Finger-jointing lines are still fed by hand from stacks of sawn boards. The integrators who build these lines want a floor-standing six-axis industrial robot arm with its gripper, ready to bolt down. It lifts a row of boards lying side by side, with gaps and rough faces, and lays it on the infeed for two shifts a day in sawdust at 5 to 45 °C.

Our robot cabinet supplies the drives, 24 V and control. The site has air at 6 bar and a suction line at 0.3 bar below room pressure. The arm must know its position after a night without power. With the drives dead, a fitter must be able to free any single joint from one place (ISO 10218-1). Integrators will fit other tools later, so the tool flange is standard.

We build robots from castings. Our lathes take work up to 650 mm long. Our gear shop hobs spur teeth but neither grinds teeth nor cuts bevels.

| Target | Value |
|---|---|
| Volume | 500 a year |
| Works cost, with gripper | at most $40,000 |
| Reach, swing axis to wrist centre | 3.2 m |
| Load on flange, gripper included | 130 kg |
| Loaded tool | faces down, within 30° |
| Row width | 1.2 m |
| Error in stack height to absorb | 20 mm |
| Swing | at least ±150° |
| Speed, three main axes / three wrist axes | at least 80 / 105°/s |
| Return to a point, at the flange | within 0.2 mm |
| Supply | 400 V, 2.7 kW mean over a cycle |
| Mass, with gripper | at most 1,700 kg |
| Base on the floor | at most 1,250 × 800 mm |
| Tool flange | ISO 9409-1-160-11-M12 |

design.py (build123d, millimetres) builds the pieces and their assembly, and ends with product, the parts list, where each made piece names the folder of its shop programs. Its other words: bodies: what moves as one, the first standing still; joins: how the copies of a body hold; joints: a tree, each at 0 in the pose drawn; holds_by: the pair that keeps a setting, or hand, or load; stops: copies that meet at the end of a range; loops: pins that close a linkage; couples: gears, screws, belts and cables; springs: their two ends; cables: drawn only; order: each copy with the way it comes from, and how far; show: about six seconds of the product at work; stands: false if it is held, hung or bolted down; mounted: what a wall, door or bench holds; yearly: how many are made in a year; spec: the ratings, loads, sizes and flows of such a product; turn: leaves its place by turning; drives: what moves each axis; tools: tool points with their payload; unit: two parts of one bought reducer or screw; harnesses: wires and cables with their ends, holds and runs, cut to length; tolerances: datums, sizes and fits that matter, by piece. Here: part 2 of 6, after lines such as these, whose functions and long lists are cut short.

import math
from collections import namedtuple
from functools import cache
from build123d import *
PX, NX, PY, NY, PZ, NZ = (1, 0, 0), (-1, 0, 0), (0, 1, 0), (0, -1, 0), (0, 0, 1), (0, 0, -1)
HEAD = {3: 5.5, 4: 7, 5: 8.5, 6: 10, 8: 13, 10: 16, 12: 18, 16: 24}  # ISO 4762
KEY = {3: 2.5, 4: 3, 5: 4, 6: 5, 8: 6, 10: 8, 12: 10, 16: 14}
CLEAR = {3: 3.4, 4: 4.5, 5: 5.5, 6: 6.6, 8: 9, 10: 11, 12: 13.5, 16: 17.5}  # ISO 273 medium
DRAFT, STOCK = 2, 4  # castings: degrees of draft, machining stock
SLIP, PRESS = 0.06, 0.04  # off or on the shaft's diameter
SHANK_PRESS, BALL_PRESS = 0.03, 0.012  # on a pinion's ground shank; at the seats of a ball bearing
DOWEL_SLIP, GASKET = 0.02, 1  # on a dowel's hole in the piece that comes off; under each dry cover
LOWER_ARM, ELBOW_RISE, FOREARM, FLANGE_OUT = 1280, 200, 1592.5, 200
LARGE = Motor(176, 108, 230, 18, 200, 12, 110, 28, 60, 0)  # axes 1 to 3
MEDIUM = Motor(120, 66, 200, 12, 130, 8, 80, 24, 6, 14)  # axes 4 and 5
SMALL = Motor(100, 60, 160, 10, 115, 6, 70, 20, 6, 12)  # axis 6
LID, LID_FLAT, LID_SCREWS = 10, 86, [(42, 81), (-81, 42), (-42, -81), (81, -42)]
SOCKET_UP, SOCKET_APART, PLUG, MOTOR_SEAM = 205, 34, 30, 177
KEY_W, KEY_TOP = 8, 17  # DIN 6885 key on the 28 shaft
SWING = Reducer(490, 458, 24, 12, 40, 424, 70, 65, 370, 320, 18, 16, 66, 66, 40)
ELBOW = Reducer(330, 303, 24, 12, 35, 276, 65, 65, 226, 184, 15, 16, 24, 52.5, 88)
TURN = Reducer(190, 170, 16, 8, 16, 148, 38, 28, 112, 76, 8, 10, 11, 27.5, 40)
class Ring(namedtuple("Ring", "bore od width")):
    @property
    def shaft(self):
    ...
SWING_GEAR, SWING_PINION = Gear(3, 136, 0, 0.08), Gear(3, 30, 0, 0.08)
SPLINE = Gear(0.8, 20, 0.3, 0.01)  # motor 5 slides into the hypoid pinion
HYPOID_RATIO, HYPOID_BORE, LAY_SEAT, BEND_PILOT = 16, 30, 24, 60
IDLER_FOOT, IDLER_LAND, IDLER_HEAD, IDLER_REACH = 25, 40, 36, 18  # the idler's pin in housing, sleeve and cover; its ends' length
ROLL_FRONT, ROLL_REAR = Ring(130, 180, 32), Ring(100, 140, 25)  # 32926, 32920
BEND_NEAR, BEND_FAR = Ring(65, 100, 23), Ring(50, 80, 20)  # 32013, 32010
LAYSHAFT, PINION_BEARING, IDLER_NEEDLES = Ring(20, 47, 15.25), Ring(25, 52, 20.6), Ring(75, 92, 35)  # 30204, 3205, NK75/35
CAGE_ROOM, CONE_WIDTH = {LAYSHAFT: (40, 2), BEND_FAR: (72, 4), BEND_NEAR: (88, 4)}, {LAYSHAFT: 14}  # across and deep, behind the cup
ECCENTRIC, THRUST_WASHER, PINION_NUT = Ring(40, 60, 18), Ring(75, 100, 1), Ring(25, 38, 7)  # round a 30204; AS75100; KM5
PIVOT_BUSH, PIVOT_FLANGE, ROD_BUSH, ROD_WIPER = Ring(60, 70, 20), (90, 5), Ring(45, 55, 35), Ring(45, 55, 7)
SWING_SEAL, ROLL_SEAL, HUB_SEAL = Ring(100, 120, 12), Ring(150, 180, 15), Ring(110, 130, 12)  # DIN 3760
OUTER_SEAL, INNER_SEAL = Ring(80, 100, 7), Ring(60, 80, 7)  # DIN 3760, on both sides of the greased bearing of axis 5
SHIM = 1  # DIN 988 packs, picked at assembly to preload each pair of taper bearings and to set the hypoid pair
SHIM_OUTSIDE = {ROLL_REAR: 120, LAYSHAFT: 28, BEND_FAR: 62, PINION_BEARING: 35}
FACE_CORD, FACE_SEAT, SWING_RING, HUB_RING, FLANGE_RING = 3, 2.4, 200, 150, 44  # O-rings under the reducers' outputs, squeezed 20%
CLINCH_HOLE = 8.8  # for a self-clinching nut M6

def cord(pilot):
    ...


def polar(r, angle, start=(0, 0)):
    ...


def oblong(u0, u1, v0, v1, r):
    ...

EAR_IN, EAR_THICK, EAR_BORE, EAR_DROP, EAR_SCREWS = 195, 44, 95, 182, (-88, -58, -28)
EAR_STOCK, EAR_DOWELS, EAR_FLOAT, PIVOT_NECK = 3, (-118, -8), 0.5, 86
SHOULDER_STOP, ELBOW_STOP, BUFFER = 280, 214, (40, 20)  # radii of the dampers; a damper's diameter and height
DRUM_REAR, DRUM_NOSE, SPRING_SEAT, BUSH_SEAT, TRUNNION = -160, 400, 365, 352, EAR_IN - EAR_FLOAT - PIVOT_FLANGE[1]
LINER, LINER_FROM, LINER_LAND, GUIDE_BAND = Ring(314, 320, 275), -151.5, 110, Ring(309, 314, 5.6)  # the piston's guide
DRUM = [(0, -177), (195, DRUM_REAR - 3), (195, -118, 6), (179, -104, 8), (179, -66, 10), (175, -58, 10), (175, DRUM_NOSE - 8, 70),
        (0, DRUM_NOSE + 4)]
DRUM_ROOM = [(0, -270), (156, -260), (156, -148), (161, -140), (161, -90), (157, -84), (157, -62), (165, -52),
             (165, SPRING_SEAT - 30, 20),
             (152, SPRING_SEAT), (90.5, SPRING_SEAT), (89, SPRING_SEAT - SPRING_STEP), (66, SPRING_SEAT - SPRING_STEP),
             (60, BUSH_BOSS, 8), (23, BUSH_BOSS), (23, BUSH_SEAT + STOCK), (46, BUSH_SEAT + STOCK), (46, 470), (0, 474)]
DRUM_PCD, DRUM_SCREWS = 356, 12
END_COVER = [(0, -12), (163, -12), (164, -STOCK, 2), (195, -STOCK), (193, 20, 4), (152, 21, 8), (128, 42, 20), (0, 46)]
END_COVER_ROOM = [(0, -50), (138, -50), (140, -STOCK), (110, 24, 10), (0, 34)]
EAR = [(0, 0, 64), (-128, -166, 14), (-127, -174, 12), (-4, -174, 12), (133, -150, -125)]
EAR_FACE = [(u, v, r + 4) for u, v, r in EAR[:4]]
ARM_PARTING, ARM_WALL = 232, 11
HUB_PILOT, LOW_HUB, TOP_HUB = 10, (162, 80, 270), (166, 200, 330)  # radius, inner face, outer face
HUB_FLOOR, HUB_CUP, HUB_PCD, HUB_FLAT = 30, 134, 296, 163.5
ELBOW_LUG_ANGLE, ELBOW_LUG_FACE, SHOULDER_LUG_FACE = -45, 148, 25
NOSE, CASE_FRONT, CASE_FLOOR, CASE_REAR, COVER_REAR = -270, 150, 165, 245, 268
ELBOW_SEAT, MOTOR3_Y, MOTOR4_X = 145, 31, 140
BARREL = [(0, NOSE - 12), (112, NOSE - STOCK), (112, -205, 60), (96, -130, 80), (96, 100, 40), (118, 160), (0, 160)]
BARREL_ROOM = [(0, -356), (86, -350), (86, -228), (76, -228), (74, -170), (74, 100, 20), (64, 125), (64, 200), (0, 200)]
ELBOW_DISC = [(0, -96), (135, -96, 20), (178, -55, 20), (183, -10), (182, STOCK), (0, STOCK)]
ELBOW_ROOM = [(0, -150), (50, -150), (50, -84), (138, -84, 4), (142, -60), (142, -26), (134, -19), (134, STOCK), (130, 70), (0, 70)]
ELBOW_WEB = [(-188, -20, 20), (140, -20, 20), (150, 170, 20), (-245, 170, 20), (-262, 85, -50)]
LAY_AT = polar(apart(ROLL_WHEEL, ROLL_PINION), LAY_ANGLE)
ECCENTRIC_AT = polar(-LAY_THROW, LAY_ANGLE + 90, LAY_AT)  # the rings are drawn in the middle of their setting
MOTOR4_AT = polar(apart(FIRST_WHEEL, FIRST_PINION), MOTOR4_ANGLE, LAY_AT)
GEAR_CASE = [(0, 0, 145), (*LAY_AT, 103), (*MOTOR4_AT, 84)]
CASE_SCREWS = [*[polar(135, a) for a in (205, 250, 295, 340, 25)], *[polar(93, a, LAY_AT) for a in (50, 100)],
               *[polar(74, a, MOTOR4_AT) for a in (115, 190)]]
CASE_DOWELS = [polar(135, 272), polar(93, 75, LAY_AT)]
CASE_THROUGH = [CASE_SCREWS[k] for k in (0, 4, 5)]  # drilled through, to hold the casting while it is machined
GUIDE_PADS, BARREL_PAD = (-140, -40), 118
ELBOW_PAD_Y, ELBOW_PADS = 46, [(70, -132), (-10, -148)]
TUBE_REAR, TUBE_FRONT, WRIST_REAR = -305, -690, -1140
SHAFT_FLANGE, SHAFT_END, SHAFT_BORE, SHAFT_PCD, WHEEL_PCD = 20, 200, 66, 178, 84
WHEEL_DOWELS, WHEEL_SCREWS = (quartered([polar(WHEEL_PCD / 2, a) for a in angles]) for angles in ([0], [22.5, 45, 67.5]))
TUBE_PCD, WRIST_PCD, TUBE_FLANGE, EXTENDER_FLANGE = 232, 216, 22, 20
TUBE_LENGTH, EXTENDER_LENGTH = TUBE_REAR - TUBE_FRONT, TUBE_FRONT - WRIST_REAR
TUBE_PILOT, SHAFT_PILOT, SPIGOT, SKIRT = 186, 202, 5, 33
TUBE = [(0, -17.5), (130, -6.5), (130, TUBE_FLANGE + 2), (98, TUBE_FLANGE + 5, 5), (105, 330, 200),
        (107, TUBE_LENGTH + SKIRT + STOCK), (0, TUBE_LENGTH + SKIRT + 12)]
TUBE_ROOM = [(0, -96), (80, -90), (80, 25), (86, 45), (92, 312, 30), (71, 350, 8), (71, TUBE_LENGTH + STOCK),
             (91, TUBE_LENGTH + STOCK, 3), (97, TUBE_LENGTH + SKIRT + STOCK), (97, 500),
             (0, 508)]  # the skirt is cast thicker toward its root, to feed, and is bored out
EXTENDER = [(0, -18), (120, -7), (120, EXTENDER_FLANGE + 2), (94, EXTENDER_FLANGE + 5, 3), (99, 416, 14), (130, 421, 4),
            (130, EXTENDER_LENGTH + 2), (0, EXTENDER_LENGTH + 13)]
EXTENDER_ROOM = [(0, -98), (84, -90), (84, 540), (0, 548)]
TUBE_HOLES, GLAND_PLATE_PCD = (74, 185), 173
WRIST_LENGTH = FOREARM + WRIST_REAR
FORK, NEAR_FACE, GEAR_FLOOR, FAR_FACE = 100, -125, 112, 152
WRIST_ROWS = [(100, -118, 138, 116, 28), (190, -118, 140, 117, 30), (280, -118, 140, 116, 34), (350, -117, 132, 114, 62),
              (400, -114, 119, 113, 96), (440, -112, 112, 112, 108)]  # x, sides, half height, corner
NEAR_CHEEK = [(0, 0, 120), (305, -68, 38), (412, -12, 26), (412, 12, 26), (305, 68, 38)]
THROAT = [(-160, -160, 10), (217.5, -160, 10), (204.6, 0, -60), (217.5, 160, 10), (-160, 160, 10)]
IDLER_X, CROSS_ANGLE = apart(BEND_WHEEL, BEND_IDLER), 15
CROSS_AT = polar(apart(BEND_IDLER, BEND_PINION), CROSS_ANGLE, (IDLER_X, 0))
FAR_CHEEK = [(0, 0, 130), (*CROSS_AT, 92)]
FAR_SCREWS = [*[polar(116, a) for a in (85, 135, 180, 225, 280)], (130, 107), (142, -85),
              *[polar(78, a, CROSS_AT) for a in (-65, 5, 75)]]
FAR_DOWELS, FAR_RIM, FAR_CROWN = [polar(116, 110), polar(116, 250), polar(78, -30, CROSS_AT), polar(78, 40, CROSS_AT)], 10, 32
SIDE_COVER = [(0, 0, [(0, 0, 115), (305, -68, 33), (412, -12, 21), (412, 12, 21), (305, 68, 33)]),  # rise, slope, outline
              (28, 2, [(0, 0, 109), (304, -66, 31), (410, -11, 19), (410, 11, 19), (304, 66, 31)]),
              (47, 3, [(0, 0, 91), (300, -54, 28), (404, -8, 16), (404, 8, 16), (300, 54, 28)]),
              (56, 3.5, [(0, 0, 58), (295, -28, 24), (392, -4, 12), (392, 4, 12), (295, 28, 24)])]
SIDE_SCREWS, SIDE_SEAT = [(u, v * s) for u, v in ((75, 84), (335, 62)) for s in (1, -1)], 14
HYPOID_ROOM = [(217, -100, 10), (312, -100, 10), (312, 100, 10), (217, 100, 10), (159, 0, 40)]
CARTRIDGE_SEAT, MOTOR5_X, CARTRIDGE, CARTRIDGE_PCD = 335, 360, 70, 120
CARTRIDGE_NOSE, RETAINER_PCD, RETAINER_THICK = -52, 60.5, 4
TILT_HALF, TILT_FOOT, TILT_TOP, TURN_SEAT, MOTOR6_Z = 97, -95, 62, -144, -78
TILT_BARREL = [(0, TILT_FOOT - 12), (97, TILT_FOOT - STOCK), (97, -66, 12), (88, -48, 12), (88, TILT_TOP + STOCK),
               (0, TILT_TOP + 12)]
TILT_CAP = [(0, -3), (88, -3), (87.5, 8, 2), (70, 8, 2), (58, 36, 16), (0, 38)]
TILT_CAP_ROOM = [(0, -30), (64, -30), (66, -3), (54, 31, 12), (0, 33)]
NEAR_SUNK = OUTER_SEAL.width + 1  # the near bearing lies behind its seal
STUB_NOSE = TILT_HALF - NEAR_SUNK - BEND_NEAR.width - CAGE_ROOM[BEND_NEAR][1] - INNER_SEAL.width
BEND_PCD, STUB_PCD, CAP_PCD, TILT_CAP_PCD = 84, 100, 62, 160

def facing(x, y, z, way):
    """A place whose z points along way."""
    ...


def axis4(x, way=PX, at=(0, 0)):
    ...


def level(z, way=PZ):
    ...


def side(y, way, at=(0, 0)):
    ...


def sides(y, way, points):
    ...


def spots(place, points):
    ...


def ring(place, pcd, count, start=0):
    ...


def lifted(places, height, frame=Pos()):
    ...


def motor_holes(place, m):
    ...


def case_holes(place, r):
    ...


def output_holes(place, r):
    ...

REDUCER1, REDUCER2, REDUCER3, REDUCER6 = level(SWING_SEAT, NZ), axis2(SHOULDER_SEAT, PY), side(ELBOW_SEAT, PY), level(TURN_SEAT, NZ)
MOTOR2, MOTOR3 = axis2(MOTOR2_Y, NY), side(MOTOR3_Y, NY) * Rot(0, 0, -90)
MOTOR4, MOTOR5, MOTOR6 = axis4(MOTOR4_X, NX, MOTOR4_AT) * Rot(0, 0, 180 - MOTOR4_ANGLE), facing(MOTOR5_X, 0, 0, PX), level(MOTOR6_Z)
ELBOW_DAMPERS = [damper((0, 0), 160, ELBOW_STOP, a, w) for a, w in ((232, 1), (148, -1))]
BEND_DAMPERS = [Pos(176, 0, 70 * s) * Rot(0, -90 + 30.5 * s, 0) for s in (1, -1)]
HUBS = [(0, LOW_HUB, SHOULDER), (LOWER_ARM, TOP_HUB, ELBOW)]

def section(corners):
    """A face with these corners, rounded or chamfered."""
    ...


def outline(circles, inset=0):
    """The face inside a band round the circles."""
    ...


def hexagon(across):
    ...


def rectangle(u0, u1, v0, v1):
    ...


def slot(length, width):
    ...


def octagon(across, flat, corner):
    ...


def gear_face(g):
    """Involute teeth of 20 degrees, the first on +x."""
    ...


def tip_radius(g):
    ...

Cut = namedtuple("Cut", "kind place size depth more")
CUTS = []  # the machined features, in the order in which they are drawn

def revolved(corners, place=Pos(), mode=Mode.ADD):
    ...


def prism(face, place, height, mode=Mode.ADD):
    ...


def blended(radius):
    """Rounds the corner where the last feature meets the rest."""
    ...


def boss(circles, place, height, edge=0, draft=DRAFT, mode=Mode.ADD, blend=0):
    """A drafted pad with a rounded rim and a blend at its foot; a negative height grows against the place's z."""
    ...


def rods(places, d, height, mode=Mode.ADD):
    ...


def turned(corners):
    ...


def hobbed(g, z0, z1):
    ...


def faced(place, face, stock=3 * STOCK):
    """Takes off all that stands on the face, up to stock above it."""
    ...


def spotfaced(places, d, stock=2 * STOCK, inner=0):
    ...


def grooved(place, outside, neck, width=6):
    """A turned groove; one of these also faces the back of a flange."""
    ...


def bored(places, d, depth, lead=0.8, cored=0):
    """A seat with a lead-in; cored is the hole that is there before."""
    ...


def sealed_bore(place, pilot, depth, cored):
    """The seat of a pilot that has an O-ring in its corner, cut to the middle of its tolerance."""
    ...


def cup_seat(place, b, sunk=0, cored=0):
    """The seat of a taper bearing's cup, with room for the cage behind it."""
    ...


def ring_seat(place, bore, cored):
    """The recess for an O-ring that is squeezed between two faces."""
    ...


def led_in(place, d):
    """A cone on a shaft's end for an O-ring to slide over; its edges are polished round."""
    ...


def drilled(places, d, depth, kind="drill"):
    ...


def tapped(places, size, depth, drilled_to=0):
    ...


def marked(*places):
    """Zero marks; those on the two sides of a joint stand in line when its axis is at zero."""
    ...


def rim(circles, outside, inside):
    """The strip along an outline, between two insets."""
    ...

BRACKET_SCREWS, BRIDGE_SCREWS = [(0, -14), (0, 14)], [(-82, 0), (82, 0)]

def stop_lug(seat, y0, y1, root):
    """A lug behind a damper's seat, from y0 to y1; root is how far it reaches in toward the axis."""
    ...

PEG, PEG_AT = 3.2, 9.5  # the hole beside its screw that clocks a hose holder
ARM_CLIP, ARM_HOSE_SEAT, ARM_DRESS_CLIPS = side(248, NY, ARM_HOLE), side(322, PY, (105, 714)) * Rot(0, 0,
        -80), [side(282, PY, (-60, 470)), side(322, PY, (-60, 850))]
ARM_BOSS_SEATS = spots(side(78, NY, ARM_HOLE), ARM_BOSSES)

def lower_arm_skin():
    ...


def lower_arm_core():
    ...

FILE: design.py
def make_lower_arm():
    with BuildPart() as arm:
        add(lower_arm_skin())
        add(lower_arm_core(), mode=Mode.SUBTRACT)
        for z, (r, y0, y1), reducer in HUBS:
            inner, outer = side(y0, NY, (0, z)), side(y1, PY, (0, z))
            floor = side(y0 + HUB_PILOT + HUB_FLOOR, PY, (0, z))
            tapped([inner * Pos(0, 0, -2 * HUB_PILOT)], 10, HUB_FLOOR)  # holds the casting on the machine's table, and is plugged
            spotfaced([inner], 2 * r + 2, STOCK + 1, 2 * r - 200)
            bored([inner], reducer.carrier + SLIP, HUB_PILOT, cored=2 * r - 196)
            ring_seat(inner * Pos(0, 0, -HUB_PILOT), HUB_RING, 120)
            spotfaced([outer], 2 * r + 2, STOCK + 1, 2 * HUB_CUP - 8)
            spotfaced([floor], reducer.out_pcd + 28, STOCK + 1, reducer.out_pcd - 28)
            drilled(output_holes(floor, reducer), CLEAR[16], HUB_FLOOR + 2)
        faced(side(ARM_PARTING + 14, NY, (0, LOWER_ARM + HUB_FLAT)), rectangle(-38, 38, 0, 14), 50)  # where the gate was
        tapped(ring(side(LOW_HUB[2], PY), HUB_PCD, 12, 15), 12, 22)
        tapped(ring(side(TOP_HUB[2], PY, (0, LOWER_ARM)), HUB_PCD, 6), 6, 12)
        tapped(ARM_BOSS_SEATS, 10, 14)
        tapped([ARM_CLIP, *ARM_DRESS_CLIPS], 6, 12)
        tapped([ARM_HOSE_SEAT], 8, 16)
        drilled([ARM_HOSE_SEAT * Pos(PEG_AT, 0)], PEG, 4)
        marked(side(SHOULDER_LUG_FACE, NY, (0, SHOULDER_STOP - 16)),
               side(ELBOW_LUG_FACE, NY, polar(ELBOW_STOP - 14, ELBOW_LUG_ANGLE, (0, LOWER_ARM))))
    return arm.part


# ======== Balancer castings
DRUM_LUG = side(-11, NY, (189, 115))


@cache
def drum_skin():
    with BuildPart() as skin:
        revolved(DRUM)
        for way in (1, -1):
            boss([(0, 0, 62)], side(0, NY), way * (TRUNNION + STOCK), blend=10)
            boss([(160, 75, 10), (194, 100, 10), (194, 130, 10), (160, 155, 10)], side(0, NY), way * 11, 4)
    return skin.part


@cache
def drum_core():
    with BuildPart() as core:
        revolved(DRUM_ROOM)
    return core.part


def make_balancer_drum():
    with BuildPart() as drum:
        add(drum_skin())
        add(drum_core(), mode=Mode.SUBTRACT)
        rear, trunnions = level(DRUM_REAR, NZ), [side(TRUNNION, PY), side(-TRUNNION, NY)]
        spotfaced([rear], 400, 10, 300)
        bored([rear], LINER.od + 0.2, LINER_LAND, cored=312)
        bored([level(BUSH_SEAT + 2 * STOCK)], 78, 2 * STOCK, cored=46)
        bored([level(BUSH_SEAT)], ROD_BUSH.housing, 44, cored=46)
        spotfaced(trunnions, 120, STOCK + 1)
        bored(trunnions, PIVOT_BUSH.housing, PIVOT_BUSH.width + 1)
        tapped(ring(rear, DRUM_PCD, DRUM_SCREWS), 12, 24)
        drilled([DRUM_LUG], 14, 24)
    return drum.part


@cache
def end_cover_skin():
    with BuildPart() as skin:
        revolved(END_COVER)
    return skin.part


@cache
def end_cover_core():
    with BuildPart() as core:
        revolved(END_COVER_ROOM)
    return core.part


def make_balancer_cover():
    with BuildPart() as cover:
        add(end_cover_skin())
        add(end_cover_core(), mode=Mode.SUBTRACT)
        spotfaced([level(-8, NZ)], 340, STOCK + 1, 260)
        spotfaced([level(0, NZ)], 410, 9, LINER.od - SLIP)
        spotfaced([level(18)], 400, STOCK, 330)
        drilled(ring(level(18), DRUM_PCD, DRUM_SCREWS), CLEAR[12], 20)
        spotfaced([level(40)], 260, STOCK + 1, 150)
        tapped(ring(level(40), 190, 4, 45), 12, 24)  # for the jack screws; they also vent the drum
    return cover.part


@cache
def ear_skin():
    with BuildPart() as skin:
        for way in (1, -1):
            boss(EAR, level(0), way * (EAR_THICK / 2 + EAR_STOCK), 9)
    return skin.part


@cache
def ear_core():
    with BuildPart() as core:
        revolved([(0, -55), (41, -55), (44, 0), (41, 55), (0, 55)])
    return core.part


EAR_LOCK = Rot(0, 0, 70) * facing(64, 0, 0, PX)


def make_balancer_ear():
    with BuildPart() as ear:
        add(ear_skin())
        add(ear_core(), mode=Mode.SUBTRACT)
        foot = side(-EAR_DROP, NY)
        faced(foot, outline(oblong(-150, 20, -34, 34, 9)), 6)
        tapped(spots(foot, [(u, 0) for u in EAR_SCREWS]), 16, 28)
        drilled(spots(foot, [(u, 0) for u in EAR_DOWELS]), 12 + DOWEL_SLIP, 17, "ream")
        for way in (-1, 1):
            faced(level(way * EAR_THICK / 2), outline(EAR_FACE), way * (EAR_STOCK + 0.5))
        bored([level(EAR_THICK / 2)], EAR_BORE, EAR_THICK + 0.5, cored=80)
        tapped([EAR_LOCK], 10, 20)
    return ear.part


# ======== Arm housing and forearm
GUIDE_SEATS = [Pos(x, 0, ELBOW_RISE + BARREL_PAD) for x in GUIDE_PADS]
NOSE_SEATS = [side(s * BARREL_PAD, (0, s, 0), (-225, ELBOW_RISE)) for s in (1, -1)]
ELBOW_PLUG, CHEEK_CLIP = side(ELBOW_PAD_Y, NY, (114, -40)), side(-106, NY, (-120, 180)) * Rot(0, 0, 70)


@cache
def arm_housing_skin():
    with BuildPart() as skin:
        revolved(BARREL, axis4(0))
        revolved(ELBOW_DISC, REDUCER3)
        boss(ELBOW_WEB, side(104, NY), 36, 12)
        boss(ELBOW_WEB, side(104, NY), -10, 6)
        boss(oblong(-92, 92, -92, 92, 22), side(60, NY), 60 - MOTOR3_Y + STOCK, blend=4)
        for seat in ELBOW_DAMPERS:
            stop_lug(seat, 140, 184, 30)
            stop_lug(seat, 140, 96, 30)
        boss(GEAR_CASE, axis4(CASE_REAR + STOCK), CASE_FRONT - CASE_REAR - 2 * STOCK, 6, 1.5, blend=10)
        boss([(*LAY_AT, 38), (*MOTOR4_AT, 77)], axis4(CASE_FRONT), MOTOR4_X - STOCK - CASE_FRONT)
        for seat in GUIDE_SEATS + NOSE_SEATS:
            boss([(0, 0, 31)], seat * Pos(0, 0, -32), 32, 2, blend=4)
        for seat in [*sides(ELBOW_PAD_Y, NY, ELBOW_PADS), ELBOW_PLUG]:
            boss([(0, 0, 19)], seat * Pos(0, 0, -44), 44, 2, blend=2.5)
        boss(oblong(-200, -100, 160, 215, 14), side(-60, NY), 46, 6, blend=4)
    return skin.part


@cache
def arm_housing_core():
    with BuildPart() as core:
        revolved(BARREL_ROOM, axis4(0))
        revolved(ELBOW_ROOM, REDUCER3)
        prism(outline(GEAR_CASE, 19), axis4(CASE_FLOOR), 130)
        rods([axis4(CASE_FLOOR, NX, MOTOR4_AT)], MEDIUM.pilot - 2 * STOCK, 40)
    return core.part


def make_arm_housing():
    with BuildPart() as housing:
        add(arm_housing_skin())
        add(arm_housing_core(), mode=Mode.SUBTRACT)
        nose, rear = axis4(NOSE, NX), axis4(CASE_REAR)
        drilled([axis4(CASE_FRONT - STOCK, NX, p) for p in CASE_THROUGH], 6.8, 80)
        tapped(spots(axis4(CASE_REAR + STOCK), CASE_SCREWS), 8, 20)
        spotfaced([REDUCER3], ELBOW.od + 6, STOCK + 1, 260)
        sealed_bore(REDUCER3, ELBOW.body, 24, 260)
        faced(MOTOR3, outline(oblong(-94, 94, -94, 94, 20)), STOCK + 1)
        sealed_bore(MOTOR3, LARGE.pilot, 8, 92)
        spotfaced([nose], 230, 8, 164)
        bored([nose], ROLL_FRONT.housing, ROLL_SEAL.width + ROLL_FRONT.width, cored=148)
        faced(rear, rim(GEAR_CASE, -3, 22), STOCK + 1)
        bored([axis4(CASE_FLOOR)], ROLL_REAR.housing, ROLL_REAR.width, cored=120)
        bored([axis4(CASE_FLOOR, PX, ECCENTRIC_AT)], ECCENTRIC.od, ECCENTRIC.width)
        bored([axis4(CASE_FLOOR, PX, MOTOR4_AT)], MEDIUM.pilot, 30, 0, 60)
        spotfaced([MOTOR4], 156, STOCK + 1, 66)
        sealed_bore(MOTOR4, MEDIUM.pilot, 4, 76)
        tapped(case_holes(REDUCER3, ELBOW), 12, 24)
        tapped(motor_holes(MOTOR3, LARGE), 12, 18.5)
        tapped(motor_holes(MOTOR4, MEDIUM), 8, 15)
        tapped([p for seat in GUIDE_SEATS + NOSE_SEATS for p in spots(seat, BRACKET_SCREWS)] + [CHEEK_CLIP], 6, 12)
        tapped(sides(ELBOW_PAD_Y, NY, ELBOW_PADS) + ELBOW_DAMPERS, 10, 14)
        tapped([ELBOW_PLUG], 20, 20)
        drilled(spots(rear, CASE_DOWELS), 8, 11, "ream")
        marked(Rot(0, -ELBOW_LUG_ANGLE, 0) * facing(182.5, ELBOW_SEAT - 5, 0, PX), side(-112, NY, (NOSE + 8, ELBOW_RISE)))
    return housing.part


@cache
def roll_cover_skin():
    with BuildPart() as skin:
        boss(GEAR_CASE, level(-3), 15, 3)
        boss([(0, 0, 120), (*LAY_AT, 40)], level(10), COVER_REAR - CASE_REAR - 10, 4, 10, blend=4)
    return skin.part


@cache
def roll_cover_core():
    with BuildPart() as core:
        revolved([(0, -35), (56, -35), (58, -3), (56, 55), (0, 55)])
    return core.part


def make_roll_gear_cover():
    # Set on flange sealant, which is left undrawn
    with BuildPart() as cover:
        add(roll_cover_skin())
        add(roll_cover_core(), mode=Mode.SUBTRACT)
        faced(level(0), outline(GEAR_CASE, -8), -STOCK)
        bored([level(0, NZ)], HUB_SEAL.od, 18, cored=104)
        bored([facing(*ECCENTRIC_AT, 0, NZ)], ECCENTRIC.od, ECCENTRIC.width)
        drilled(spots(level(12), CASE_DOWELS), 8 + DOWEL_SLIP, 14, "ream")
        drilled(spots(level(12), CASE_SCREWS), CLEAR[8], 14)
        tapped([Pos(*MOTOR4_AT, 12)], 20, 16)
        tapped(spots(level(COVER_REAR - CASE_REAR), BRIDGE_SCREWS), 6, 12)
    return cover.part


ROLL_SHAFT_STEPS = [(TUBE_REAR + SHAFT_FLANGE, ROLL_SEAL.bore), (NOSE + ROLL_SEAL.width, ROLL_FRONT.shaft), (-218, 120),
                    (132, ROLL_REAR.shaft)]  # from, diameter


@cache
def roll_shaft_skin():
    with BuildPart() as skin:
        revolved([(0, TUBE_REAR - 9), (105, TUBE_REAR - 2), (105, TUBE_REAR + SHAFT_FLANGE + 3), (79, TUBE_REAR + SHAFT_FLANGE + 6),
                  (78, -252), (69, -250), (68, -215), (63, -212),
                  (63, 135), (53, 138), (53, SHAFT_END + 3), (0, SHAFT_END + 7)])
    return skin.part


@cache
def roll_shaft_core():
    with BuildPart() as core:
        revolved([(0, -384), (48, -380), (48, 90, 40), (SHAFT_BORE / 2, 130, 40), (SHAFT_BORE / 2, 270), (0, 273)])
    return core.part


def make_roll_shaft():
    # The forearm's hollow journal; it is a piece of its own, as the lathe takes 650 at most
    with BuildPart() as shaft:
        add(roll_shaft_skin())
        add(roll_shaft_core(), mode=Mode.SUBTRACT)
        spotfaced([level(TUBE_REAR, NZ)], 214, 10, 90)
        spotfaced([level(TUBE_REAR + 28, NZ)], 214, 29, SHAFT_PILOT - SLIP)
        spotfaced([level(SHAFT_END)], 112, 7, 60)
        for (z, d), (z_next, _), outside in zip(ROLL_SHAFT_STEPS[::-1], [(SHAFT_END, 0), *ROLL_SHAFT_STEPS[::-1]],
                                                (130, 140, 160, 214)):
            spotfaced([level(z)], outside, z_next - z + 1, d)
        led_in(level(SHAFT_END), ROLL_REAR.shaft)
        drilled(ring(level(TUBE_REAR, NZ), SHAFT_PCD, 12), CLEAR[12], SHAFT_FLANGE + 1)
        tapped(spots(level(SHAFT_END), WHEEL_SCREWS), 8, 19)
        drilled(spots(level(SHAFT_END), WHEEL_DOWELS), 8, 11, "ream")
    return shaft.part


TUBE_SEATS = [side(105 * s, (0, s, 0), (0, z)) for s in (1, -1) for z in TUBE_HOLES]


@cache
def forearm_skin():
    with BuildPart() as skin:
        revolved(TUBE)
        for way in (1, -1):
            boss([(0, TUBE_HOLES[0], 22), (0, TUBE_HOLES[1], 22)], side(-80 * way, NY), 25 * way, 2, 12, blend=4)
    return skin.part


@cache
def forearm_core():
    with BuildPart() as core:
        revolved(TUBE_ROOM)
    return core.part


def flanged_ends(length, flange, outside, neck, pilot, depth, cored):
    """A spigot and a bolt flange at z = 0, a register at the other end."""
    spotfaced([level(-SPIGOT, NZ)], outside, 10, 150)
    spotfaced([level(0, NZ)], outside, SPIGOT + 1, TUBE_PILOT - SLIP)
    grooved(level(flange + 6, NZ), outside, neck)
    spotfaced([level(length)], 266, 9, pilot - 22)
    bored([level(length)], pilot, depth, cored=cored)


def make_forearm_tube():
    with BuildPart() as tube:
        add(forearm_skin())
        add(forearm_core(), mode=Mode.SUBTRACT)
        flanged_ends(TUBE_LENGTH + SKIRT, TUBE_FLANGE, 266, 208, SHAFT_PILOT, SKIRT, 142)
        drilled(ring(level(0, NZ), TUBE_PCD, 16, 11.25), CLEAR[12], TUBE_FLANGE + 1)
        tapped(ring(level(TUBE_LENGTH), SHAFT_PCD, 12), 12, 23)
        tapped(ring(level(-SPIGOT, NZ), GLAND_PLATE_PCD, 4, 45), 4, 8)
        tapped(TUBE_SEATS, 12, 22)
        tapped([Rot(0, 0, 22.5) * side(130, PY, (0, TUBE_FLANGE / 2))], 8, 10)
        marked(side(106.5, PY, (0, TUBE_LENGTH + SKIRT - 8)))
    return tube.part


@cache
def extender_skin():
    with BuildPart() as skin:
        revolved(EXTENDER)
        for angle in (0, 90, 180, 270):
            ends = [level(z) * section([(85, -15), (top, -9, 5), (top + 1, 0), (top, 9, 5), (85, 15)])
                    for z, top in ((12, 108), (432, 114))]
            loft([Rot(0, 0, angle) * end for end in ends], ruled=True)
    return skin.part


@cache
def extender_core():
    with BuildPart() as core:
        revolved(EXTENDER_ROOM)
    return core.part


def make_arm_extender():
    with BuildPart() as extender:
        add(extender_skin())
        add(extender_core(), mode=Mode.SUBTRACT)
        flanged_ends(EXTENDER_LENGTH, EXTENDER_FLANGE, 246, 196, TUBE_PILOT, SPIGOT + 8, 168)
        drilled(ring(level(0, NZ), WRIST_PCD, 16, 11.25), CLEAR[10], EXTENDER_FLANGE + 1)
        tapped(ring(level(EXTENDER_LENGTH), TUBE_PCD, 16, 11.25), 12, 20)
        tapped([Rot(0, 0, 45) * facing(-130, 0, EXTENDER_LENGTH - 14, NX)], 5, 8)
    return extender.part


# ======== Wrist castings
WRIST_CLIP = side(NEAR_FACE, NY, (160, -36))


@cache
def wrist_skin():
    with BuildPart() as skin:
        loft([facing(x, 0, 0, PX) * section([(y0, 4 - h, r - 4), (0, -h), (y1, 4 - h, r - 4), (y1, h - 4, r - 4), (0, h),
                                             (y0, h - 4, r - 4)]) for x, y0, y1, h, r in WRIST_ROWS])
        revolved([(0, -45), (104, -36), (120, -26, 4), (120, 3), (0, 13)], facing(WRIST_LENGTH, 0, 0, PX))
        blended(6)
        boss(NEAR_CHEEK, side(0, NY), STOCK - NEAR_FACE)
        boss(FAR_CHEEK, side(0, NY), -STOCK - FAR_FACE)
    return skin.part


@cache
def wrist_core():
    with BuildPart() as core:
        prism(section(HYPOID_ROOM), side(90, NY), 90 + FORK)
        rods(BEND_DAMPERS, 20, -24, Mode.SUBTRACT)
        for way in (1, -1):
            boss(THROAT, side(0, NY), way * FORK, draft=1.2)
        prism(outline(FAR_CHEEK, 23), side(GEAR_FLOOR, NY), GEAR_FLOOR - FAR_FACE - STOCK)
        boss([(u, v, r - 23) for u, v, r in FAR_CHEEK], side(FAR_FACE + STOCK, NY), -40)
        rods([side(GEAR_FLOOR, PY, (IDLER_X, 0))], THRUST_WASHER.od + 2, 3, Mode.SUBTRACT)
        rods([side(80, PY, CROSS_AT)], 116, 40)
        rods([side(90, PY)], HUB_SEAL.od - 2 * STOCK, 30)
        revolved([(0, 300), (31, 300), (31, CARTRIDGE_SEAT + STOCK), (98, CARTRIDGE_SEAT + STOCK, 8), (98, 400), (89, 420),
                  (89, 530), (0, 537)], facing(0, 0, 0, PX))
        window = oblong(345, 395, -24, 24, 18)
        prism(outline(window), side(NEAR_FACE - STOCK, NY), -50)
        boss(window, side(NEAR_FACE - STOCK, NY), 30)
    return core.part


def make_wrist_housing():
    with BuildPart() as wrist:
        add(wrist_skin())
        add(wrist_core(), mode=Mode.SUBTRACT)
        rear, seat = facing(WRIST_LENGTH, 0, 0, PX), facing(CARTRIDGE_SEAT, 0, 0, PX)
        faced(side(NEAR_FACE, NY), outline(NEAR_CHEEK), STOCK + 1)
        bored([side(NEAR_FACE, NY)], OUTER_SEAL.bore, 26)
        sealed_bore(side(NEAR_FACE, NY, CROSS_AT), LAYSHAFT.housing, 26, 0)
        faced(side(FAR_FACE, NY), rim(FAR_CHEEK, 2, 26), -STOCK - 1)
        bored([side(GEAR_FLOOR, PY)], HUB_SEAL.od, 13, cored=116)
        spotfaced([side(GEAR_FLOOR, PY, (IDLER_X, 0))], THRUST_WASHER.od + 6, STOCK)
        bored([side(GEAR_FLOOR, PY, (IDLER_X, 0))], IDLER_FOOT, IDLER_REACH + 1)
        spotfaced([rear], 246, 9, 170)
        bored([rear], TUBE_PILOT, SPIGOT + 1, cored=170)
        spotfaced([seat], 160, STOCK + 1, 56)
        sealed_bore(seat, CARTRIDGE, 24, 56)
        tapped(ring(rear, WRIST_PCD, 16, 11.25), 10, 18)
        tapped(ring(seat, CARTRIDGE_PCD, 4), 8, 15)
        tapped(ring(side(NEAR_FACE, NY), STUB_PCD, 6, 30), 8, 15)
        tapped(ring(side(NEAR_FACE, NY, CROSS_AT), CAP_PCD, 3, 90), 5, 10)
        tapped(sides(NEAR_FACE, NY, SIDE_SCREWS) + [WRIST_CLIP], 6, 13)
        tapped(sides(FAR_FACE, PY, FAR_SCREWS), 8, 18)
        drilled(sides(FAR_FACE, PY, FAR_DOWELS), 8, 11, "ream")
        tapped(BEND_DAMPERS, 10, 12)
        marked(facing(-116.5, -FORK - 8, 0, NX))
    return wrist.part


def cover_loft(wall):
    return [Pos(0, 0, rise - wall * (rise > 40) * rise / 56) * Rot(0, slope, 0) * outline(circles, wall * (1 - rise / 70))
            for rise, slope, circles in SIDE_COVER]


@cache
def side_cover_skin():
    with BuildPart() as skin:
        loft(cover_loft(0))
        prism(outline(SIDE_COVER[0][2]), level(0), -2.5)
    return skin.part


@cache
def side_cover_core(wall=6):
    with BuildPart() as core:
        loft(cover_loft(wall))
        prism(outline(SIDE_COVER[0][2], wall), level(0), -2.5)
        for u, v in SIDE_SCREWS:
            revolved([(0, -STOCK), (10, -STOCK), (13, 60), (0, 60)], Pos(u, v), Mode.SUBTRACT)
        boss([(u, v, r - wall) for u, v, r in SIDE_COVER[0][2]], level(-2.5), -30)
    return core.part


def make_wrist_side_cover():
    with BuildPart() as cover:
        add(side_cover_skin())
        add(side_cover_core(), mode=Mode.SUBTRACT)
        faced(level(0), outline(SIDE_COVER[0][2], -8), -STOCK)
        bored(spots(level(49), SIDE_SCREWS), 14, 49 - SIDE_SEAT, 0)
        drilled(spots(level(SIDE_SEAT), SIDE_SCREWS), CLEAR[6], SIDE_SEAT + 1)
    return cover.part


@cache
def bend_cover_skin():
    with BuildPart() as skin:
        boss([(u, v, r - 5) for u, v, r in FAR_CHEEK], side(FAR_FACE - 3, NY), -3 - FAR_RIM, 2)
        boss([(0, 0, 72), (*CROSS_AT, 44)], side(FAR_FACE + 8, NY), 8 - FAR_CROWN, 8, 20, blend=10)
    return skin.part


BEND_PLUG, IDLER_LOCK = sides(FAR_FACE + FAR_CROWN, PY, [(90, 0), (IDLER_X, 0)])


def make_wrist_gear_cover():
    # Set on flange sealant, which is left undrawn
    with BuildPart() as cover:
        add(bend_cover_skin())
        faced(side(FAR_FACE, NY), outline(FAR_CHEEK, -3), STOCK)
        cup_seat(side(FAR_FACE, NY), BEND_FAR)
        cup_seat(side(FAR_FACE, NY, CROSS_AT), LAYSHAFT)
        bored([side(FAR_FACE, NY, (IDLER_X, 0))], IDLER_HEAD, IDLER_REACH + 1)
        drilled(sides(FAR_FACE + FAR_RIM, PY, FAR_SCREWS), CLEAR[8], FAR_RIM + 2)
        drilled(sides(FAR_FACE + FAR_RIM, PY, FAR_DOWELS), 8 + DOWEL_SLIP, FAR_RIM + 2, "ream")
        drilled([IDLER_LOCK], CLEAR[12], FAR_CROWN - IDLER_REACH)
        tapped([BEND_PLUG], 20, FAR_CROWN + 4)
    return cover.part


@cache
def tilt_skin():
    with BuildPart() as skin:
        revolved(TILT_BARREL)
        for way in (1, -1):
            boss([(0, 0, 66), (0, -30, 60)], side(0, NY), way * (TILT_HALF + STOCK), 3)
    return skin.part


@cache
def tilt_core():
    with BuildPart() as core:
        revolved([(0, -165), (71, -160), (71, 120), (0, 125)])
        rods([side(-STUB_NOSE, NY)], BEND_NEAR.od + 14, 20, Mode.SUBTRACT)
        revolved([(0, 0), (36, 0), (36, 64), (42, 72), (42, TILT_HALF + STOCK), (40, 140), (0, 140)], side(0, NY))
    return core.part


GREASE_SEAT = facing(-63.2, 10 - TILT_HALF, 0, NX)  # between the near bearing and its outer seal

def make_tilt_housing():
    with BuildPart() as housing:
        add(tilt_skin())
        add(tilt_core(), mode=Mode.SUBTRACT)
        near, far, foot, top = side(-TILT_HALF, NY), side(TILT_HALF, PY), level(TILT_FOOT, NZ), level(TILT_TOP)
        spotfaced([near, far], 186, STOCK + 1)
        cup_seat(near, BEND_NEAR, NEAR_SUNK, 70)
        bored([side(-STUB_NOSE - INNER_SEAL.width, NY)], INNER_SEAL.od, INNER_SEAL.width + 1, cored=70)
        bored([far], BEND_PILOT, 5)
        spotfaced([foot, top], 230, 10, 134)
        bored([foot], 150, MOTOR6_Z - TILT_FOOT + 1, cored=134)
        tapped(ring(far, BEND_PCD, 8, 22.5), 10, 18)
        drilled(ring(far, BEND_PCD, 4), 12, 16, "ream")
        tapped([GREASE_SEAT], 6, 12)
        tapped(case_holes(foot, TURN), 8, 18)
        tapped(ring(top, TILT_CAP_PCD, 4, 45), 6, 12)
    return housing.part


@cache
def tilt_cap_skin():
    with BuildPart() as skin:
        revolved(TILT_CAP)
    return skin.part


@cache
def tilt_cap_core():
    with BuildPart() as core:
        revolved(TILT_CAP_ROOM)
    return core.part


def make_tilt_cap():
    with BuildPart() as cap:
        add(tilt_cap_skin())
        add(tilt_cap_core(), mode=Mode.SUBTRACT)
        spotfaced([level(0, NZ)], 190, STOCK, 120)
        drilled(ring(level(9), TILT_CAP_PCD, 4, 45), CLEAR[6], 11)
    return cap.part


# ======== Servo motors, bought: case, stator, rotor, bearings, brake and resolver
def stations(m):
    """Heights in a motor: front shield, middle wall from and to, end of the brake, end of the resolver."""
    return [round(m.length * f) for f in (0.1, 0.62, 0.69, 0.85, 0.94)]


def motor_bearing(m):
    return Ring(m.shaft + 2, 2 * m.shaft + 6, round(m.length * 0.06))


def sockets(m):
    """The mouths of the power socket and the signal socket."""
    if m is MEDIUM:
        return spots(level(m.length + 8), [(-20, 0), (20, 0)])
    height, gap, out = (SOCKET_UP, SOCKET_APART, 8) if m is LARGE else (-MOTOR6_Z, 20, 2)
    return [facing(u * gap / 2, -m.side / 2 - out, height, NY) for u in (1, -1)]


def make_motor_case(m):
    shield, wall, wall_end, _, _ = stations(m)
    room, seat = m.side / 2 - 8, motor_bearing(m).od / 2
    with BuildPart() as case:
        with BuildSketch():
            RectangleRounded(m.side, m.side, m.side / 6)
        extrude(amount=m.flange)
        prism(octagon(m.side, m.flat, 4), level(m.flange), m.length - m.flange)
        for angle in (0, 90, 180, 270):
            prism(outline(oblong(8 - m.flat / 2, m.flat / 2 - 8, m.flange + 14, wall_end + 20, 3)),
                  Rot(0, 0, angle) * side(-m.side / 2, NY), -1, Mode.SUBTRACT)
        rods(motor_holes(level(m.flange), m), HEAD[m.screw] + 10, m.length, Mode.SUBTRACT)
        rods(motor_holes(level(0), m), CLEAR[m.screw], m.flange, Mode.SUBTRACT)
        rods([level(0)], m.pilot - SLIP, -4)
        top = m.length if m is LARGE else m.length - 5
        revolved([(0, -4), (m.shaft / 2 + 0.3, -4), (m.shaft / 2 + 0.3, 3), (seat - 4, 3), (seat - 4, 4), (seat, 4), (seat, shield),
                  (room, shield), (room, wall), (seat, wall),
                  (seat, wall_end), (room - 4, wall_end), (room - 4, top), (0, top)], mode=Mode.SUBTRACT)
        if m is SMALL:
            prism(rectangle(-21, 21, -8, 8), facing(0, -m.side / 2 - 2, -MOTOR6_Z, NY), -4)
        else:
            rods(sockets(m), 20, -10)
        if m is LARGE:
            rods(spots(level(m.length), LID_SCREWS), 5, -12, Mode.SUBTRACT)
            seam = Face(Wire.make_circle(m.side), [octagon(m.side - 3, m.flat - 1, 4).outer_wire()])
            prism(seam, level(MOTOR_SEAM), 1, Mode.SUBTRACT)  # between the stator's housing and the brake's
    return case.part


def make_motor_stator(m):
    shield, wall, *_ = stations(m)
    room, gap, coil = m.side / 2 - 8, round(m.side * 0.27), round(m.length * 0.07)
    with BuildPart() as stator:
        revolved([(gap + 3, shield + 3, 3), (room - 4, shield + 3, 3), (room - 4, shield + coil), (room, shield + coil),
                  (room, wall - coil), (room - 4, wall - coil),
                  (room - 4, wall - 3, 3), (gap + 3, wall - 3, 3), (gap + 3, wall - coil), (gap, wall - coil), (gap, shield + coil),
                  (gap + 3, shield + coil)])
    return stator.part


def make_motor_rotor(m):
    """Shaft with the pinion's shoulder, magnets, the bearings' inner rings, the brake's disc and the resolver's rotor."""
    shield, wall, wall_end, brake, resolver = stations(m)
    b, r, magnets, coil = motor_bearing(m), m.shaft / 2, round(m.side * 0.27) - 0.8, round(m.length * 0.07)
    collars = [(-8, -4.5, r + 4)] * (not m.socket) + [(4, 4 + b.width, b.od / 2 - 5.05), (shield + coil, wall - coil, magnets),
            (wall, wall + b.width, b.od / 2 - 5.05),
               (wall_end + 5, wall_end + 10, m.side / 2 - 24), (brake + 2, resolver - 1, r + 4)]
    with BuildPart() as rotor:
        revolved([(0, -m.reach), (r, -m.reach, -0.8),
                  *[p for z0, z1, out in collars for p in ((r, z0), (out, z0), (out, z1), (r, z1))], (r, resolver), (0, resolver)])
        if m.socket:
            rods([level(-m.reach)], m.socket, 28, Mode.SUBTRACT)
        else:
            rods([level(-m.reach)], 10, 24, Mode.SUBTRACT)
            prism(slot(44, KEY_W - SLIP), facing(r - 4, 0, 27 - m.reach, PX), KEY_TOP - r + 4)
    return rotor.part


def make_motor_bearing(m):
    b = motor_bearing(m)
    with BuildPart() as bearing:
        revolved([(b.od / 2 - 5, 0), (b.od / 2, 0, 1), (b.od / 2, b.width, 1), (b.od / 2 - 5, b.width)])
    return bearing.part


def make_motor_brake(m):
    _, _, wall_end, end, _ = stations(m)
    r, out = m.shaft / 2 + 2, m.side / 2 - 15
    with BuildPart() as brake:
        revolved([(r, wall_end), (out, wall_end), (out, end, 2), (r, end), (r, wall_end + 10.1), (out - 7, wall_end + 10.1),
                  (out - 7, wall_end + 4.9), (r, wall_end + 4.9)])
    return brake.part


def make_motor_resolver(m):
    *_, brake, end = stations(m)
    with BuildPart() as resolver:
        revolved([(m.shaft / 2 + 4.4, brake), (m.shaft / 2 + 13, brake), (m.shaft / 2 + 13, end), (m.shaft / 2 + 4.4, end)])
    return resolver.part


def make_motor_plug():
    with BuildPart() as plug:
        revolved([(0, 0), (10, 0), (10, -6), (13.5, -6, 1), (13.5, 8, 1), (11, 8), (11, PLUG - 4), (8, PLUG), (0, PLUG)])
        prism(hexagon(24), level(14), 8)
    return plug.part


# ======== Cycloidal reducers, bought; the lobes and the first stage's teeth are left plain
def layers(r):
    """Heights in a reducer: the carrier's rear plate, the two discs, the output plate and the front bearing."""
    return [round((r.back + r.out) * 0.18) * k - r.back for k in (1, 2, 3, 4)]


def race(r):
    """The radius of the case's bore."""
    return r.carrier / 2 + round((r.body - r.carrier) / 4.5)


def cranks(r, start=0):
    return ring(level(0), 2 * (r.sun + r.planet), 3, start)


def centre_bore(r):
    return SUN_PILOT + 0.1 if r is SWING else 2 * r.sun + 2


def make_reducer_case(r):
    plate, _, front, _ = layers(r)
    top = r.flange + round(r.out / 7)
    with BuildPart() as case:
        revolved([(race(r), -r.back), (r.body / 2 - 1, -r.back), (r.body / 2 - 1, -18), ((r.body - SLIP) / 2, -15),
                  ((r.body - SLIP) / 2, 0), (r.od / 2, 0, -1), (r.od / 2, r.flange, -1),
                  (r.body / 2, r.flange), (r.body / 2, top, -1), (race(r), top)])
        rods(case_holes(level(0), r), CLEAR[r.screw], r.flange, Mode.SUBTRACT)
        rods(ring(level(plate + 1), 2 * race(r), r.pins), round(r.body / 45), front - plate - 2)
    return case.part


def make_reducer_carrier(r):
    plate, _, front, _ = layers(r)
    with BuildPart() as carrier:
        for z0, z1 in ((-r.back, plate), (front, r.out)):
            revolved([(centre_bore(r) / 2, z0), (r.carrier / 2, z0), (r.carrier / 2, z1 - 12), ((r.carrier - SLIP) / 2, z1 - 11),
                      ((r.carrier - SLIP) / 2, z1, -0.8), (centre_bore(r) / 2, z1)]
                     if z1 == r.out else [(centre_bore(r) / 2, z0), (r.carrier / 2, z0), (r.carrier / 2, z1),
                                          (centre_bore(r) / 2, z1)])
        rods(lifted(cranks(r, 60), plate), round(r.planet * 0.8), front - plate)
        rods(lifted(cranks(r), -r.back), round(r.planet * 0.45), front + r.back + 6, Mode.SUBTRACT)
        rods(output_holes(level(r.out), r), r.out_screw, -2 * r.out_screw, Mode.SUBTRACT)
    return carrier.part


def make_reducer_disc(r):
    plate, middle, *_ = layers(r)
    with BuildPart() as disc:
        rods([level(0)], 2 * race(r) - round(r.body / 45) - 1, middle - plate - 1)
        rods([level(0)], centre_bore(r) + 6, middle - plate, Mode.SUBTRACT)
        rods(cranks(r, 60), round(r.planet * 0.8) + 6, middle - plate, Mode.SUBTRACT)
        rods(cranks(r), round(r.planet * 0.65), middle - plate, Mode.SUBTRACT)
    return disc.part


def make_reducer_crank(r):
    plate, _, front, _ = layers(r)
    journal, cam, face = round(r.planet * 0.45) / 2, round(r.planet * 0.65) / 2, round(r.back / 5)
    with BuildPart() as crank:
        revolved([(0, -r.back - 2 - face), (r.planet - 0.3, -r.back - 2 - face), (r.planet - 0.3, -r.back - 2),
                  (journal, -r.back - 2), (journal, plate), (cam, plate),
                  (cam, front), (journal, front), (journal, front + 5), (0, front + 5)])
    return crank.part


def make_reducer_bearing(r):
    with BuildPart() as bearing:
        revolved([(r.carrier / 2 + 0.05, 0, 1), (race(r), 0, 1), (race(r), layers(r)[3] - layers(r)[2] - 1, 1),
                  (r.carrier / 2 + 0.05, layers(r)[3] - layers(r)[2] - 1, 1)])
    return bearing.part


def make_input_gear(r, m, gap):
    """Drawn at its motor's flange, which stands gap behind the reducer's."""
    tip = r.back + 1 - gap
    with BuildPart() as gear:
        if m.socket:
            revolved([(0, tip), (r.sun, tip, -1), (r.sun, -m.reach), ((m.socket + SHANK_PRESS) / 2, -m.reach),
                      ((m.socket + SHANK_PRESS) / 2, 20, -0.8), (0, 20)])
        else:
            end = min(tip, -m.reach - 10)
            revolved([(9, end), (r.sun, end, -1), (r.sun, -8), (m.shaft / 2, -8), (m.shaft / 2, -m.reach), (5.5, -m.reach),
                      (5.5, -m.reach - 8), (9, -m.reach - 8)])
            prism(rectangle(0, KEY_TOP + 0.3, -KEY_W / 2, KEY_W / 2), level(-m.reach), m.reach, Mode.SUBTRACT)
    return gear.part


SWING_GEAR_Z, SWING_GEAR_FACE, SUN_PCD, SUN_PILOT = 374, 20, 140, 116


def make_centre_gear():
    with BuildPart() as gear:
        revolved([(52, 250), (58, 250), (58, 312), (60.5, 312), (60.5, 315.9), (58, 315.9), (58, 340.1), (SWING.sun, 340.1),
                  (SWING.sun, 359), (80, 359), (80, SWING_GEAR_Z), ((SUN_PILOT - SLIP) / 2, SWING_GEAR_Z),
                  ((SUN_PILOT - SLIP) / 2, SWING_GEAR_Z + 10, -1), (52, SWING_GEAR_Z + 10)])
        rods(ring(level(SWING_GEAR_Z), SUN_PCD, 6), 8, -15, Mode.SUBTRACT)
    return gear.part


HYPOID_BACK, HYPOID_HUB = 30, 56


def make_hypoid_wheel():
    """Lapped with its pinion by a gear maker, as the shop cuts no bevel teeth; the teeth are left plain"""
    with BuildPart() as wheel:
        revolved([(HYPOID_BORE / 2, 16), (37, 16), (37, 12.4), (55, 12.4), (55, HYPOID_BACK, -2), (25, HYPOID_BACK),
                  (25, HYPOID_HUB), (HYPOID_BORE / 2, HYPOID_HUB)])
        prism(rectangle(0, 18.3, -KEY_W / 2, KEY_W / 2), level(0), HYPOID_HUB, Mode.SUBTRACT)
    return wheel.part


SPLINE_END, PINION_THREAD = -24, (CARTRIDGE_NOSE + PINION_BEARING.width - 0.6, 9.6)  # the thread's start and length


def make_hypoid_pinion():
    """A lock nut clamps its bearing and a shim against its shoulder."""
    journal, shoulder, start = (PINION_BEARING.bore + BALL_PRESS) / 2, CARTRIDGE_NOSE - SHIM, PINION_THREAD[0]
    with BuildPart() as pinion:
        revolved([(0, -86), (9, -86), (12, -64), (12, -58), (16, -58), (16, shoulder), (journal, shoulder), (journal, start),
                  (PINION_NUT.bore / 2, start), (PINION_NUT.bore / 2, sum(PINION_THREAD)), (11.5, sum(PINION_THREAD) + 1),
                  (11.5, -MEDIUM.reach - 2, -0.5), (0, -MEDIUM.reach - 2)])
        prism(gear_face(SPLINE._replace(shift=SPLINE.shift + 0.1, thinned=0.05)), level(SPLINE_END - 2), 20, Mode.SUBTRACT)
    return pinion.part


# ======== Standard parts
@cache
def make_screw(size, length):
    with BuildPart() as screw:
        revolved([(0, -length), (size / 2, -length, -0.4), (size / 2, 0), (HEAD[size] / 2, 0), (HEAD[size] / 2, size, -size / 10),
                  (0, size)])
        prism(hexagon(KEY[size]), level(size), -0.55 * size, Mode.SUBTRACT)
    return screw.part


def make_set_screw(length):
    with BuildPart() as screw:
        revolved([(0, -length), (5, -length, -1.5), (5, 0, -0.5), (0, 0)])
        prism(hexagon(5), level(0), -5, Mode.SUBTRACT)
    return screw.part


def make_dog_screw():
    with BuildPart() as screw:
        revolved([(0, -25), (3.5, -25, -0.3), (3.5, -20), (5, -20, -0.8), (5, 0, -0.5), (0, 0)])
        prism(hexagon(5), level(0), -5, Mode.SUBTRACT)
    return screw.part


def make_dowel(d, length):
    with BuildPart() as dowel:
        revolved([(0, 0), (d / 2, 0, -d / 10), (d / 2, length, -d / 10), (0, length)])
    return dowel.part


def make_split_ring(bore, od, width, gap):
    """A circlip, a guide band or a spring pin."""
    with BuildPart() as ring_:
        add(make_sleeve(bore, od, width))
        prism(rectangle(0, od, -gap / 2, gap / 2), level(0), width, Mode.SUBTRACT)
    return ring_.part


def make_pinion_nut():
    with BuildPart() as nut:
        add(make_sleeve(*PINION_NUT))
        with PolarLocations(PINION_NUT.od / 2, 4):
            Box(4, 5, 2 * PINION_NUT.width, mode=Mode.SUBTRACT)
    return nut.part


def make_grease_nipple():
    with BuildPart() as nipple:
        revolved([(1, -5.5), (3, -5.5, -0.6), (3, 3), (2.5, 4.4), (2.5, 5.8), (3.25, 6.8), (3.25, 7.9), (1.6, 10.5), (0, 10.5), (0, 8),
                  (1, 8)])
        prism(hexagon(7), level(0), 3)
    return nipple.part


def make_bearing_ring(b, outer, narrower=0):
    """A ring of a ball or spherical bearing; the balls are a band on the inner ring"""
    track, gap = (b.bore + b.od) / 4 - 1, 0.03 * outer
    seat = b.od / 2 if outer else b.bore / 2
    with BuildPart() as ring_:
        revolved([(seat, 0, 0.6), (track + gap, 0), (track + gap + 3, b.width / 2, b.width), (track + gap, b.width),
                  (seat, b.width, 0.6)])
        if narrower:
            rods([level(0), level(b.width, NZ)], b.od + 2, narrower / 2, Mode.SUBTRACT)
    return ring_.part


def make_bearing_cup(b):
    """A taper roller bearing's outer ring, its back on z = 0."""
    step = (b.od - b.bore) / 8
    with BuildPart() as cup:
        revolved([(b.od / 2 - 1.4 * step, 0), (b.od / 2, 0, 1), (b.od / 2, 0.8 * b.width), (b.od / 2 - 0.6 * step, 0.8 * b.width)])
    return cup.part


def make_bearing_cone(b):
    """Its inner ring, with the rollers as a band"""
    step, small_end = (b.od - b.bore) / 8, b.width - CONE_WIDTH.get(b, b.width)
    with BuildPart() as cone:
        revolved([(b.bore / 2, small_end), (b.bore / 2 + step, small_end), (b.bore / 2 + step, 0.1 * b.width),
                  (b.od / 2 - 1.3 * step - 0.04, 0.1 * b.width), (b.od / 2 - 0.6 * step - 0.04, 0.8 * b.width),
                  (b.bore / 2 + 1.6 * step, 0.85 * b.width), (b.bore / 2 + 1.6 * step, b.width), (b.bore / 2, b.width, 1.2)])
    return cone.part


def make_sleeve(bore, od, width, collar=0, thick=0):
    """A bush, washer or plain bearing ring; collar and thick are the sizes of a flange under z = 0."""
    with BuildPart() as sleeve:
        rods([level(0)], od, width)
        if collar:
            rods([level(0)], collar, -thick)
        rods([level(-thick)], bore, width + thick, Mode.SUBTRACT)
    return sleeve.part


def make_shim(b):
    return make_sleeve(b.bore + 0.1, SHIM_OUTSIDE[b], SHIM)


def make_lip_seal(s):
    inner, outer, lip = s.bore / 2, s.od / 2, min(3, (s.od - s.bore) / 5)
    with BuildPart() as seal:
        revolved([(inner + 1, 0), (outer, 0, -0.6), (outer, s.width), (outer - 2, s.width), (outer - 2, 2), (inner + lip, 2),
                  (inner + lip, s.width - 1), (inner, s.width - 1), (inner, s.width - 2)])
    return seal.part


def make_o_ring(bore, thick, height):
    with BuildPart() as seal:
        with Locations((0, 0, height)):
            Torus((bore + thick) / 2, thick / 2)
    return seal.part


def make_pilot_ring(pilot):
    """It lies in the corner of a pilot, under a flange on z = 0."""
    return make_o_ring(pilot - 0.2 * cord(pilot), cord(pilot), -0.4 * cord(pilot))


def make_face_ring(bore):
    return make_o_ring(bore, FACE_CORD, FACE_SEAT / 2)


def make_clinch_nut():
    """It stands on the sheet's back, its knurled shank in the hole."""
    with BuildPart() as nut:
        revolved([(3, -1.4), ((CLINCH_HOLE + PRESS) / 2, -1.4), ((CLINCH_HOLE + PRESS) / 2, 0), (5.5, 0), (5.5, 4.1, -0.4),
                  (3, 4.1)])
    return nut.part


def make_oil_plug():
    with BuildPart() as plug:
        revolved([(0, -12), (10, -12, -0.8), (10, 0), (14, 0), (14, 5, -1), (0, 5)])
        prism(hexagon(10), level(5), -8, Mode.SUBTRACT)
    return plug.part


def make_drain_coupling():
    with BuildPart() as coupling:
        revolved([(0, -12), (10, -12, -0.8), (10, 20), (16, 20, 2), (16, 50, 5), (0, 50)])
        prism(hexagon(27), level(0), 12)
    return coupling.part


def make_damper():
    with BuildPart() as damper_:
        revolved([(0, -10), (5, -10), (5, 0), (BUFFER[0] / 2, 0), (BUFFER[0] / 2 - 2, BUFFER[1], 3), (0, BUFFER[1])])
    return damper_.part


def make_key(length):
    with BuildPart() as key:
        with BuildSketch():
            SlotOverall(length, KEY_W, rotation=90)
        extrude(amount=7)
    return key.part


DRESS_LINE = 16


def clip_eye(d, loop=0):
    """The middle of a clip's loop, from its screw hole; the cable runs along y."""
    return Pos(d / 2 + 12, 0, d / 2 + 3 + loop * (d + 2))


def make_p_clip(d, loops=1):
    eyes = [clip_eye(d, k) * side(-7.5, PY) for k in range(loops)]
    with BuildPart() as clip:
        with Locations((d / 4 + 2, 0, 1)):
            Box(d / 2 + 20, 15, 2)
        rods(eyes, d + 5.8, 15)
        rods(eyes, d, 15, Mode.SUBTRACT)
        rods([level(0)], CLEAR[6], 2, Mode.SUBTRACT)
    return clip.part


GLAND_HOLE, GLAND_SCREWS = 60, [(-42, 0), (42, 0)]


def make_split_gland(d):
    with BuildPart() as gland:
        revolved([(d / 2 + 6, 0), (52, 0), (52, 6, 2), (27, 6, 4), (25, 28, 3), (d / 2 + 3, 28), (d / 2, 22), (d / 2, 10)])
        rods(spots(level(0), GLAND_SCREWS), CLEAR[6], 6, Mode.SUBTRACT)
    return gland.part


# ======== Turned and hobbed pieces
def keyway(to, z0, z1):
    prism(rectangle(0, to, -KEY_W / 2, KEY_W / 2), level(z0), z1 - z0, Mode.SUBTRACT)
    CUTS.append(Cut("keyway", level(z0), to, z1 - z0, None))


def keyseat(d, z, length):
    faced(facing(d / 2 - 4, 0, z, PX), slot(length, KEY_W), 4.5)


def make_swing_gear():
    with BuildPart() as gear:
        turned([(SUN_PILOT / 2, 0, -1), (tip_radius(SWING_GEAR), 0), (tip_radius(SWING_GEAR), SWING_GEAR_FACE),
                (SUN_PILOT / 2, SWING_GEAR_FACE, -1)])
        drilled(ring(level(SWING_GEAR_FACE), SUN_PCD, 6), CLEAR[8], SWING_GEAR_FACE + 1)
        hobbed(SWING_GEAR, 0, SWING_GEAR_FACE)
    return gear.part


def make_swing_pinion():
    """Drawn at its motor's flange."""
    end, tip, bore = -LARGE.reach, tip_radius(SWING_PINION), LARGE.shaft / 2
    with BuildPart() as pinion:
        turned([(bore, end, -0.8), (tip, end), (tip, end + 24), (26, end + 24), (26, -8, -1), (bore, -8, -0.8)])
        hobbed(SWING_PINION, end, end + 24)
        keyway(KEY_TOP + 0.3, end, -8)
    return pinion.part
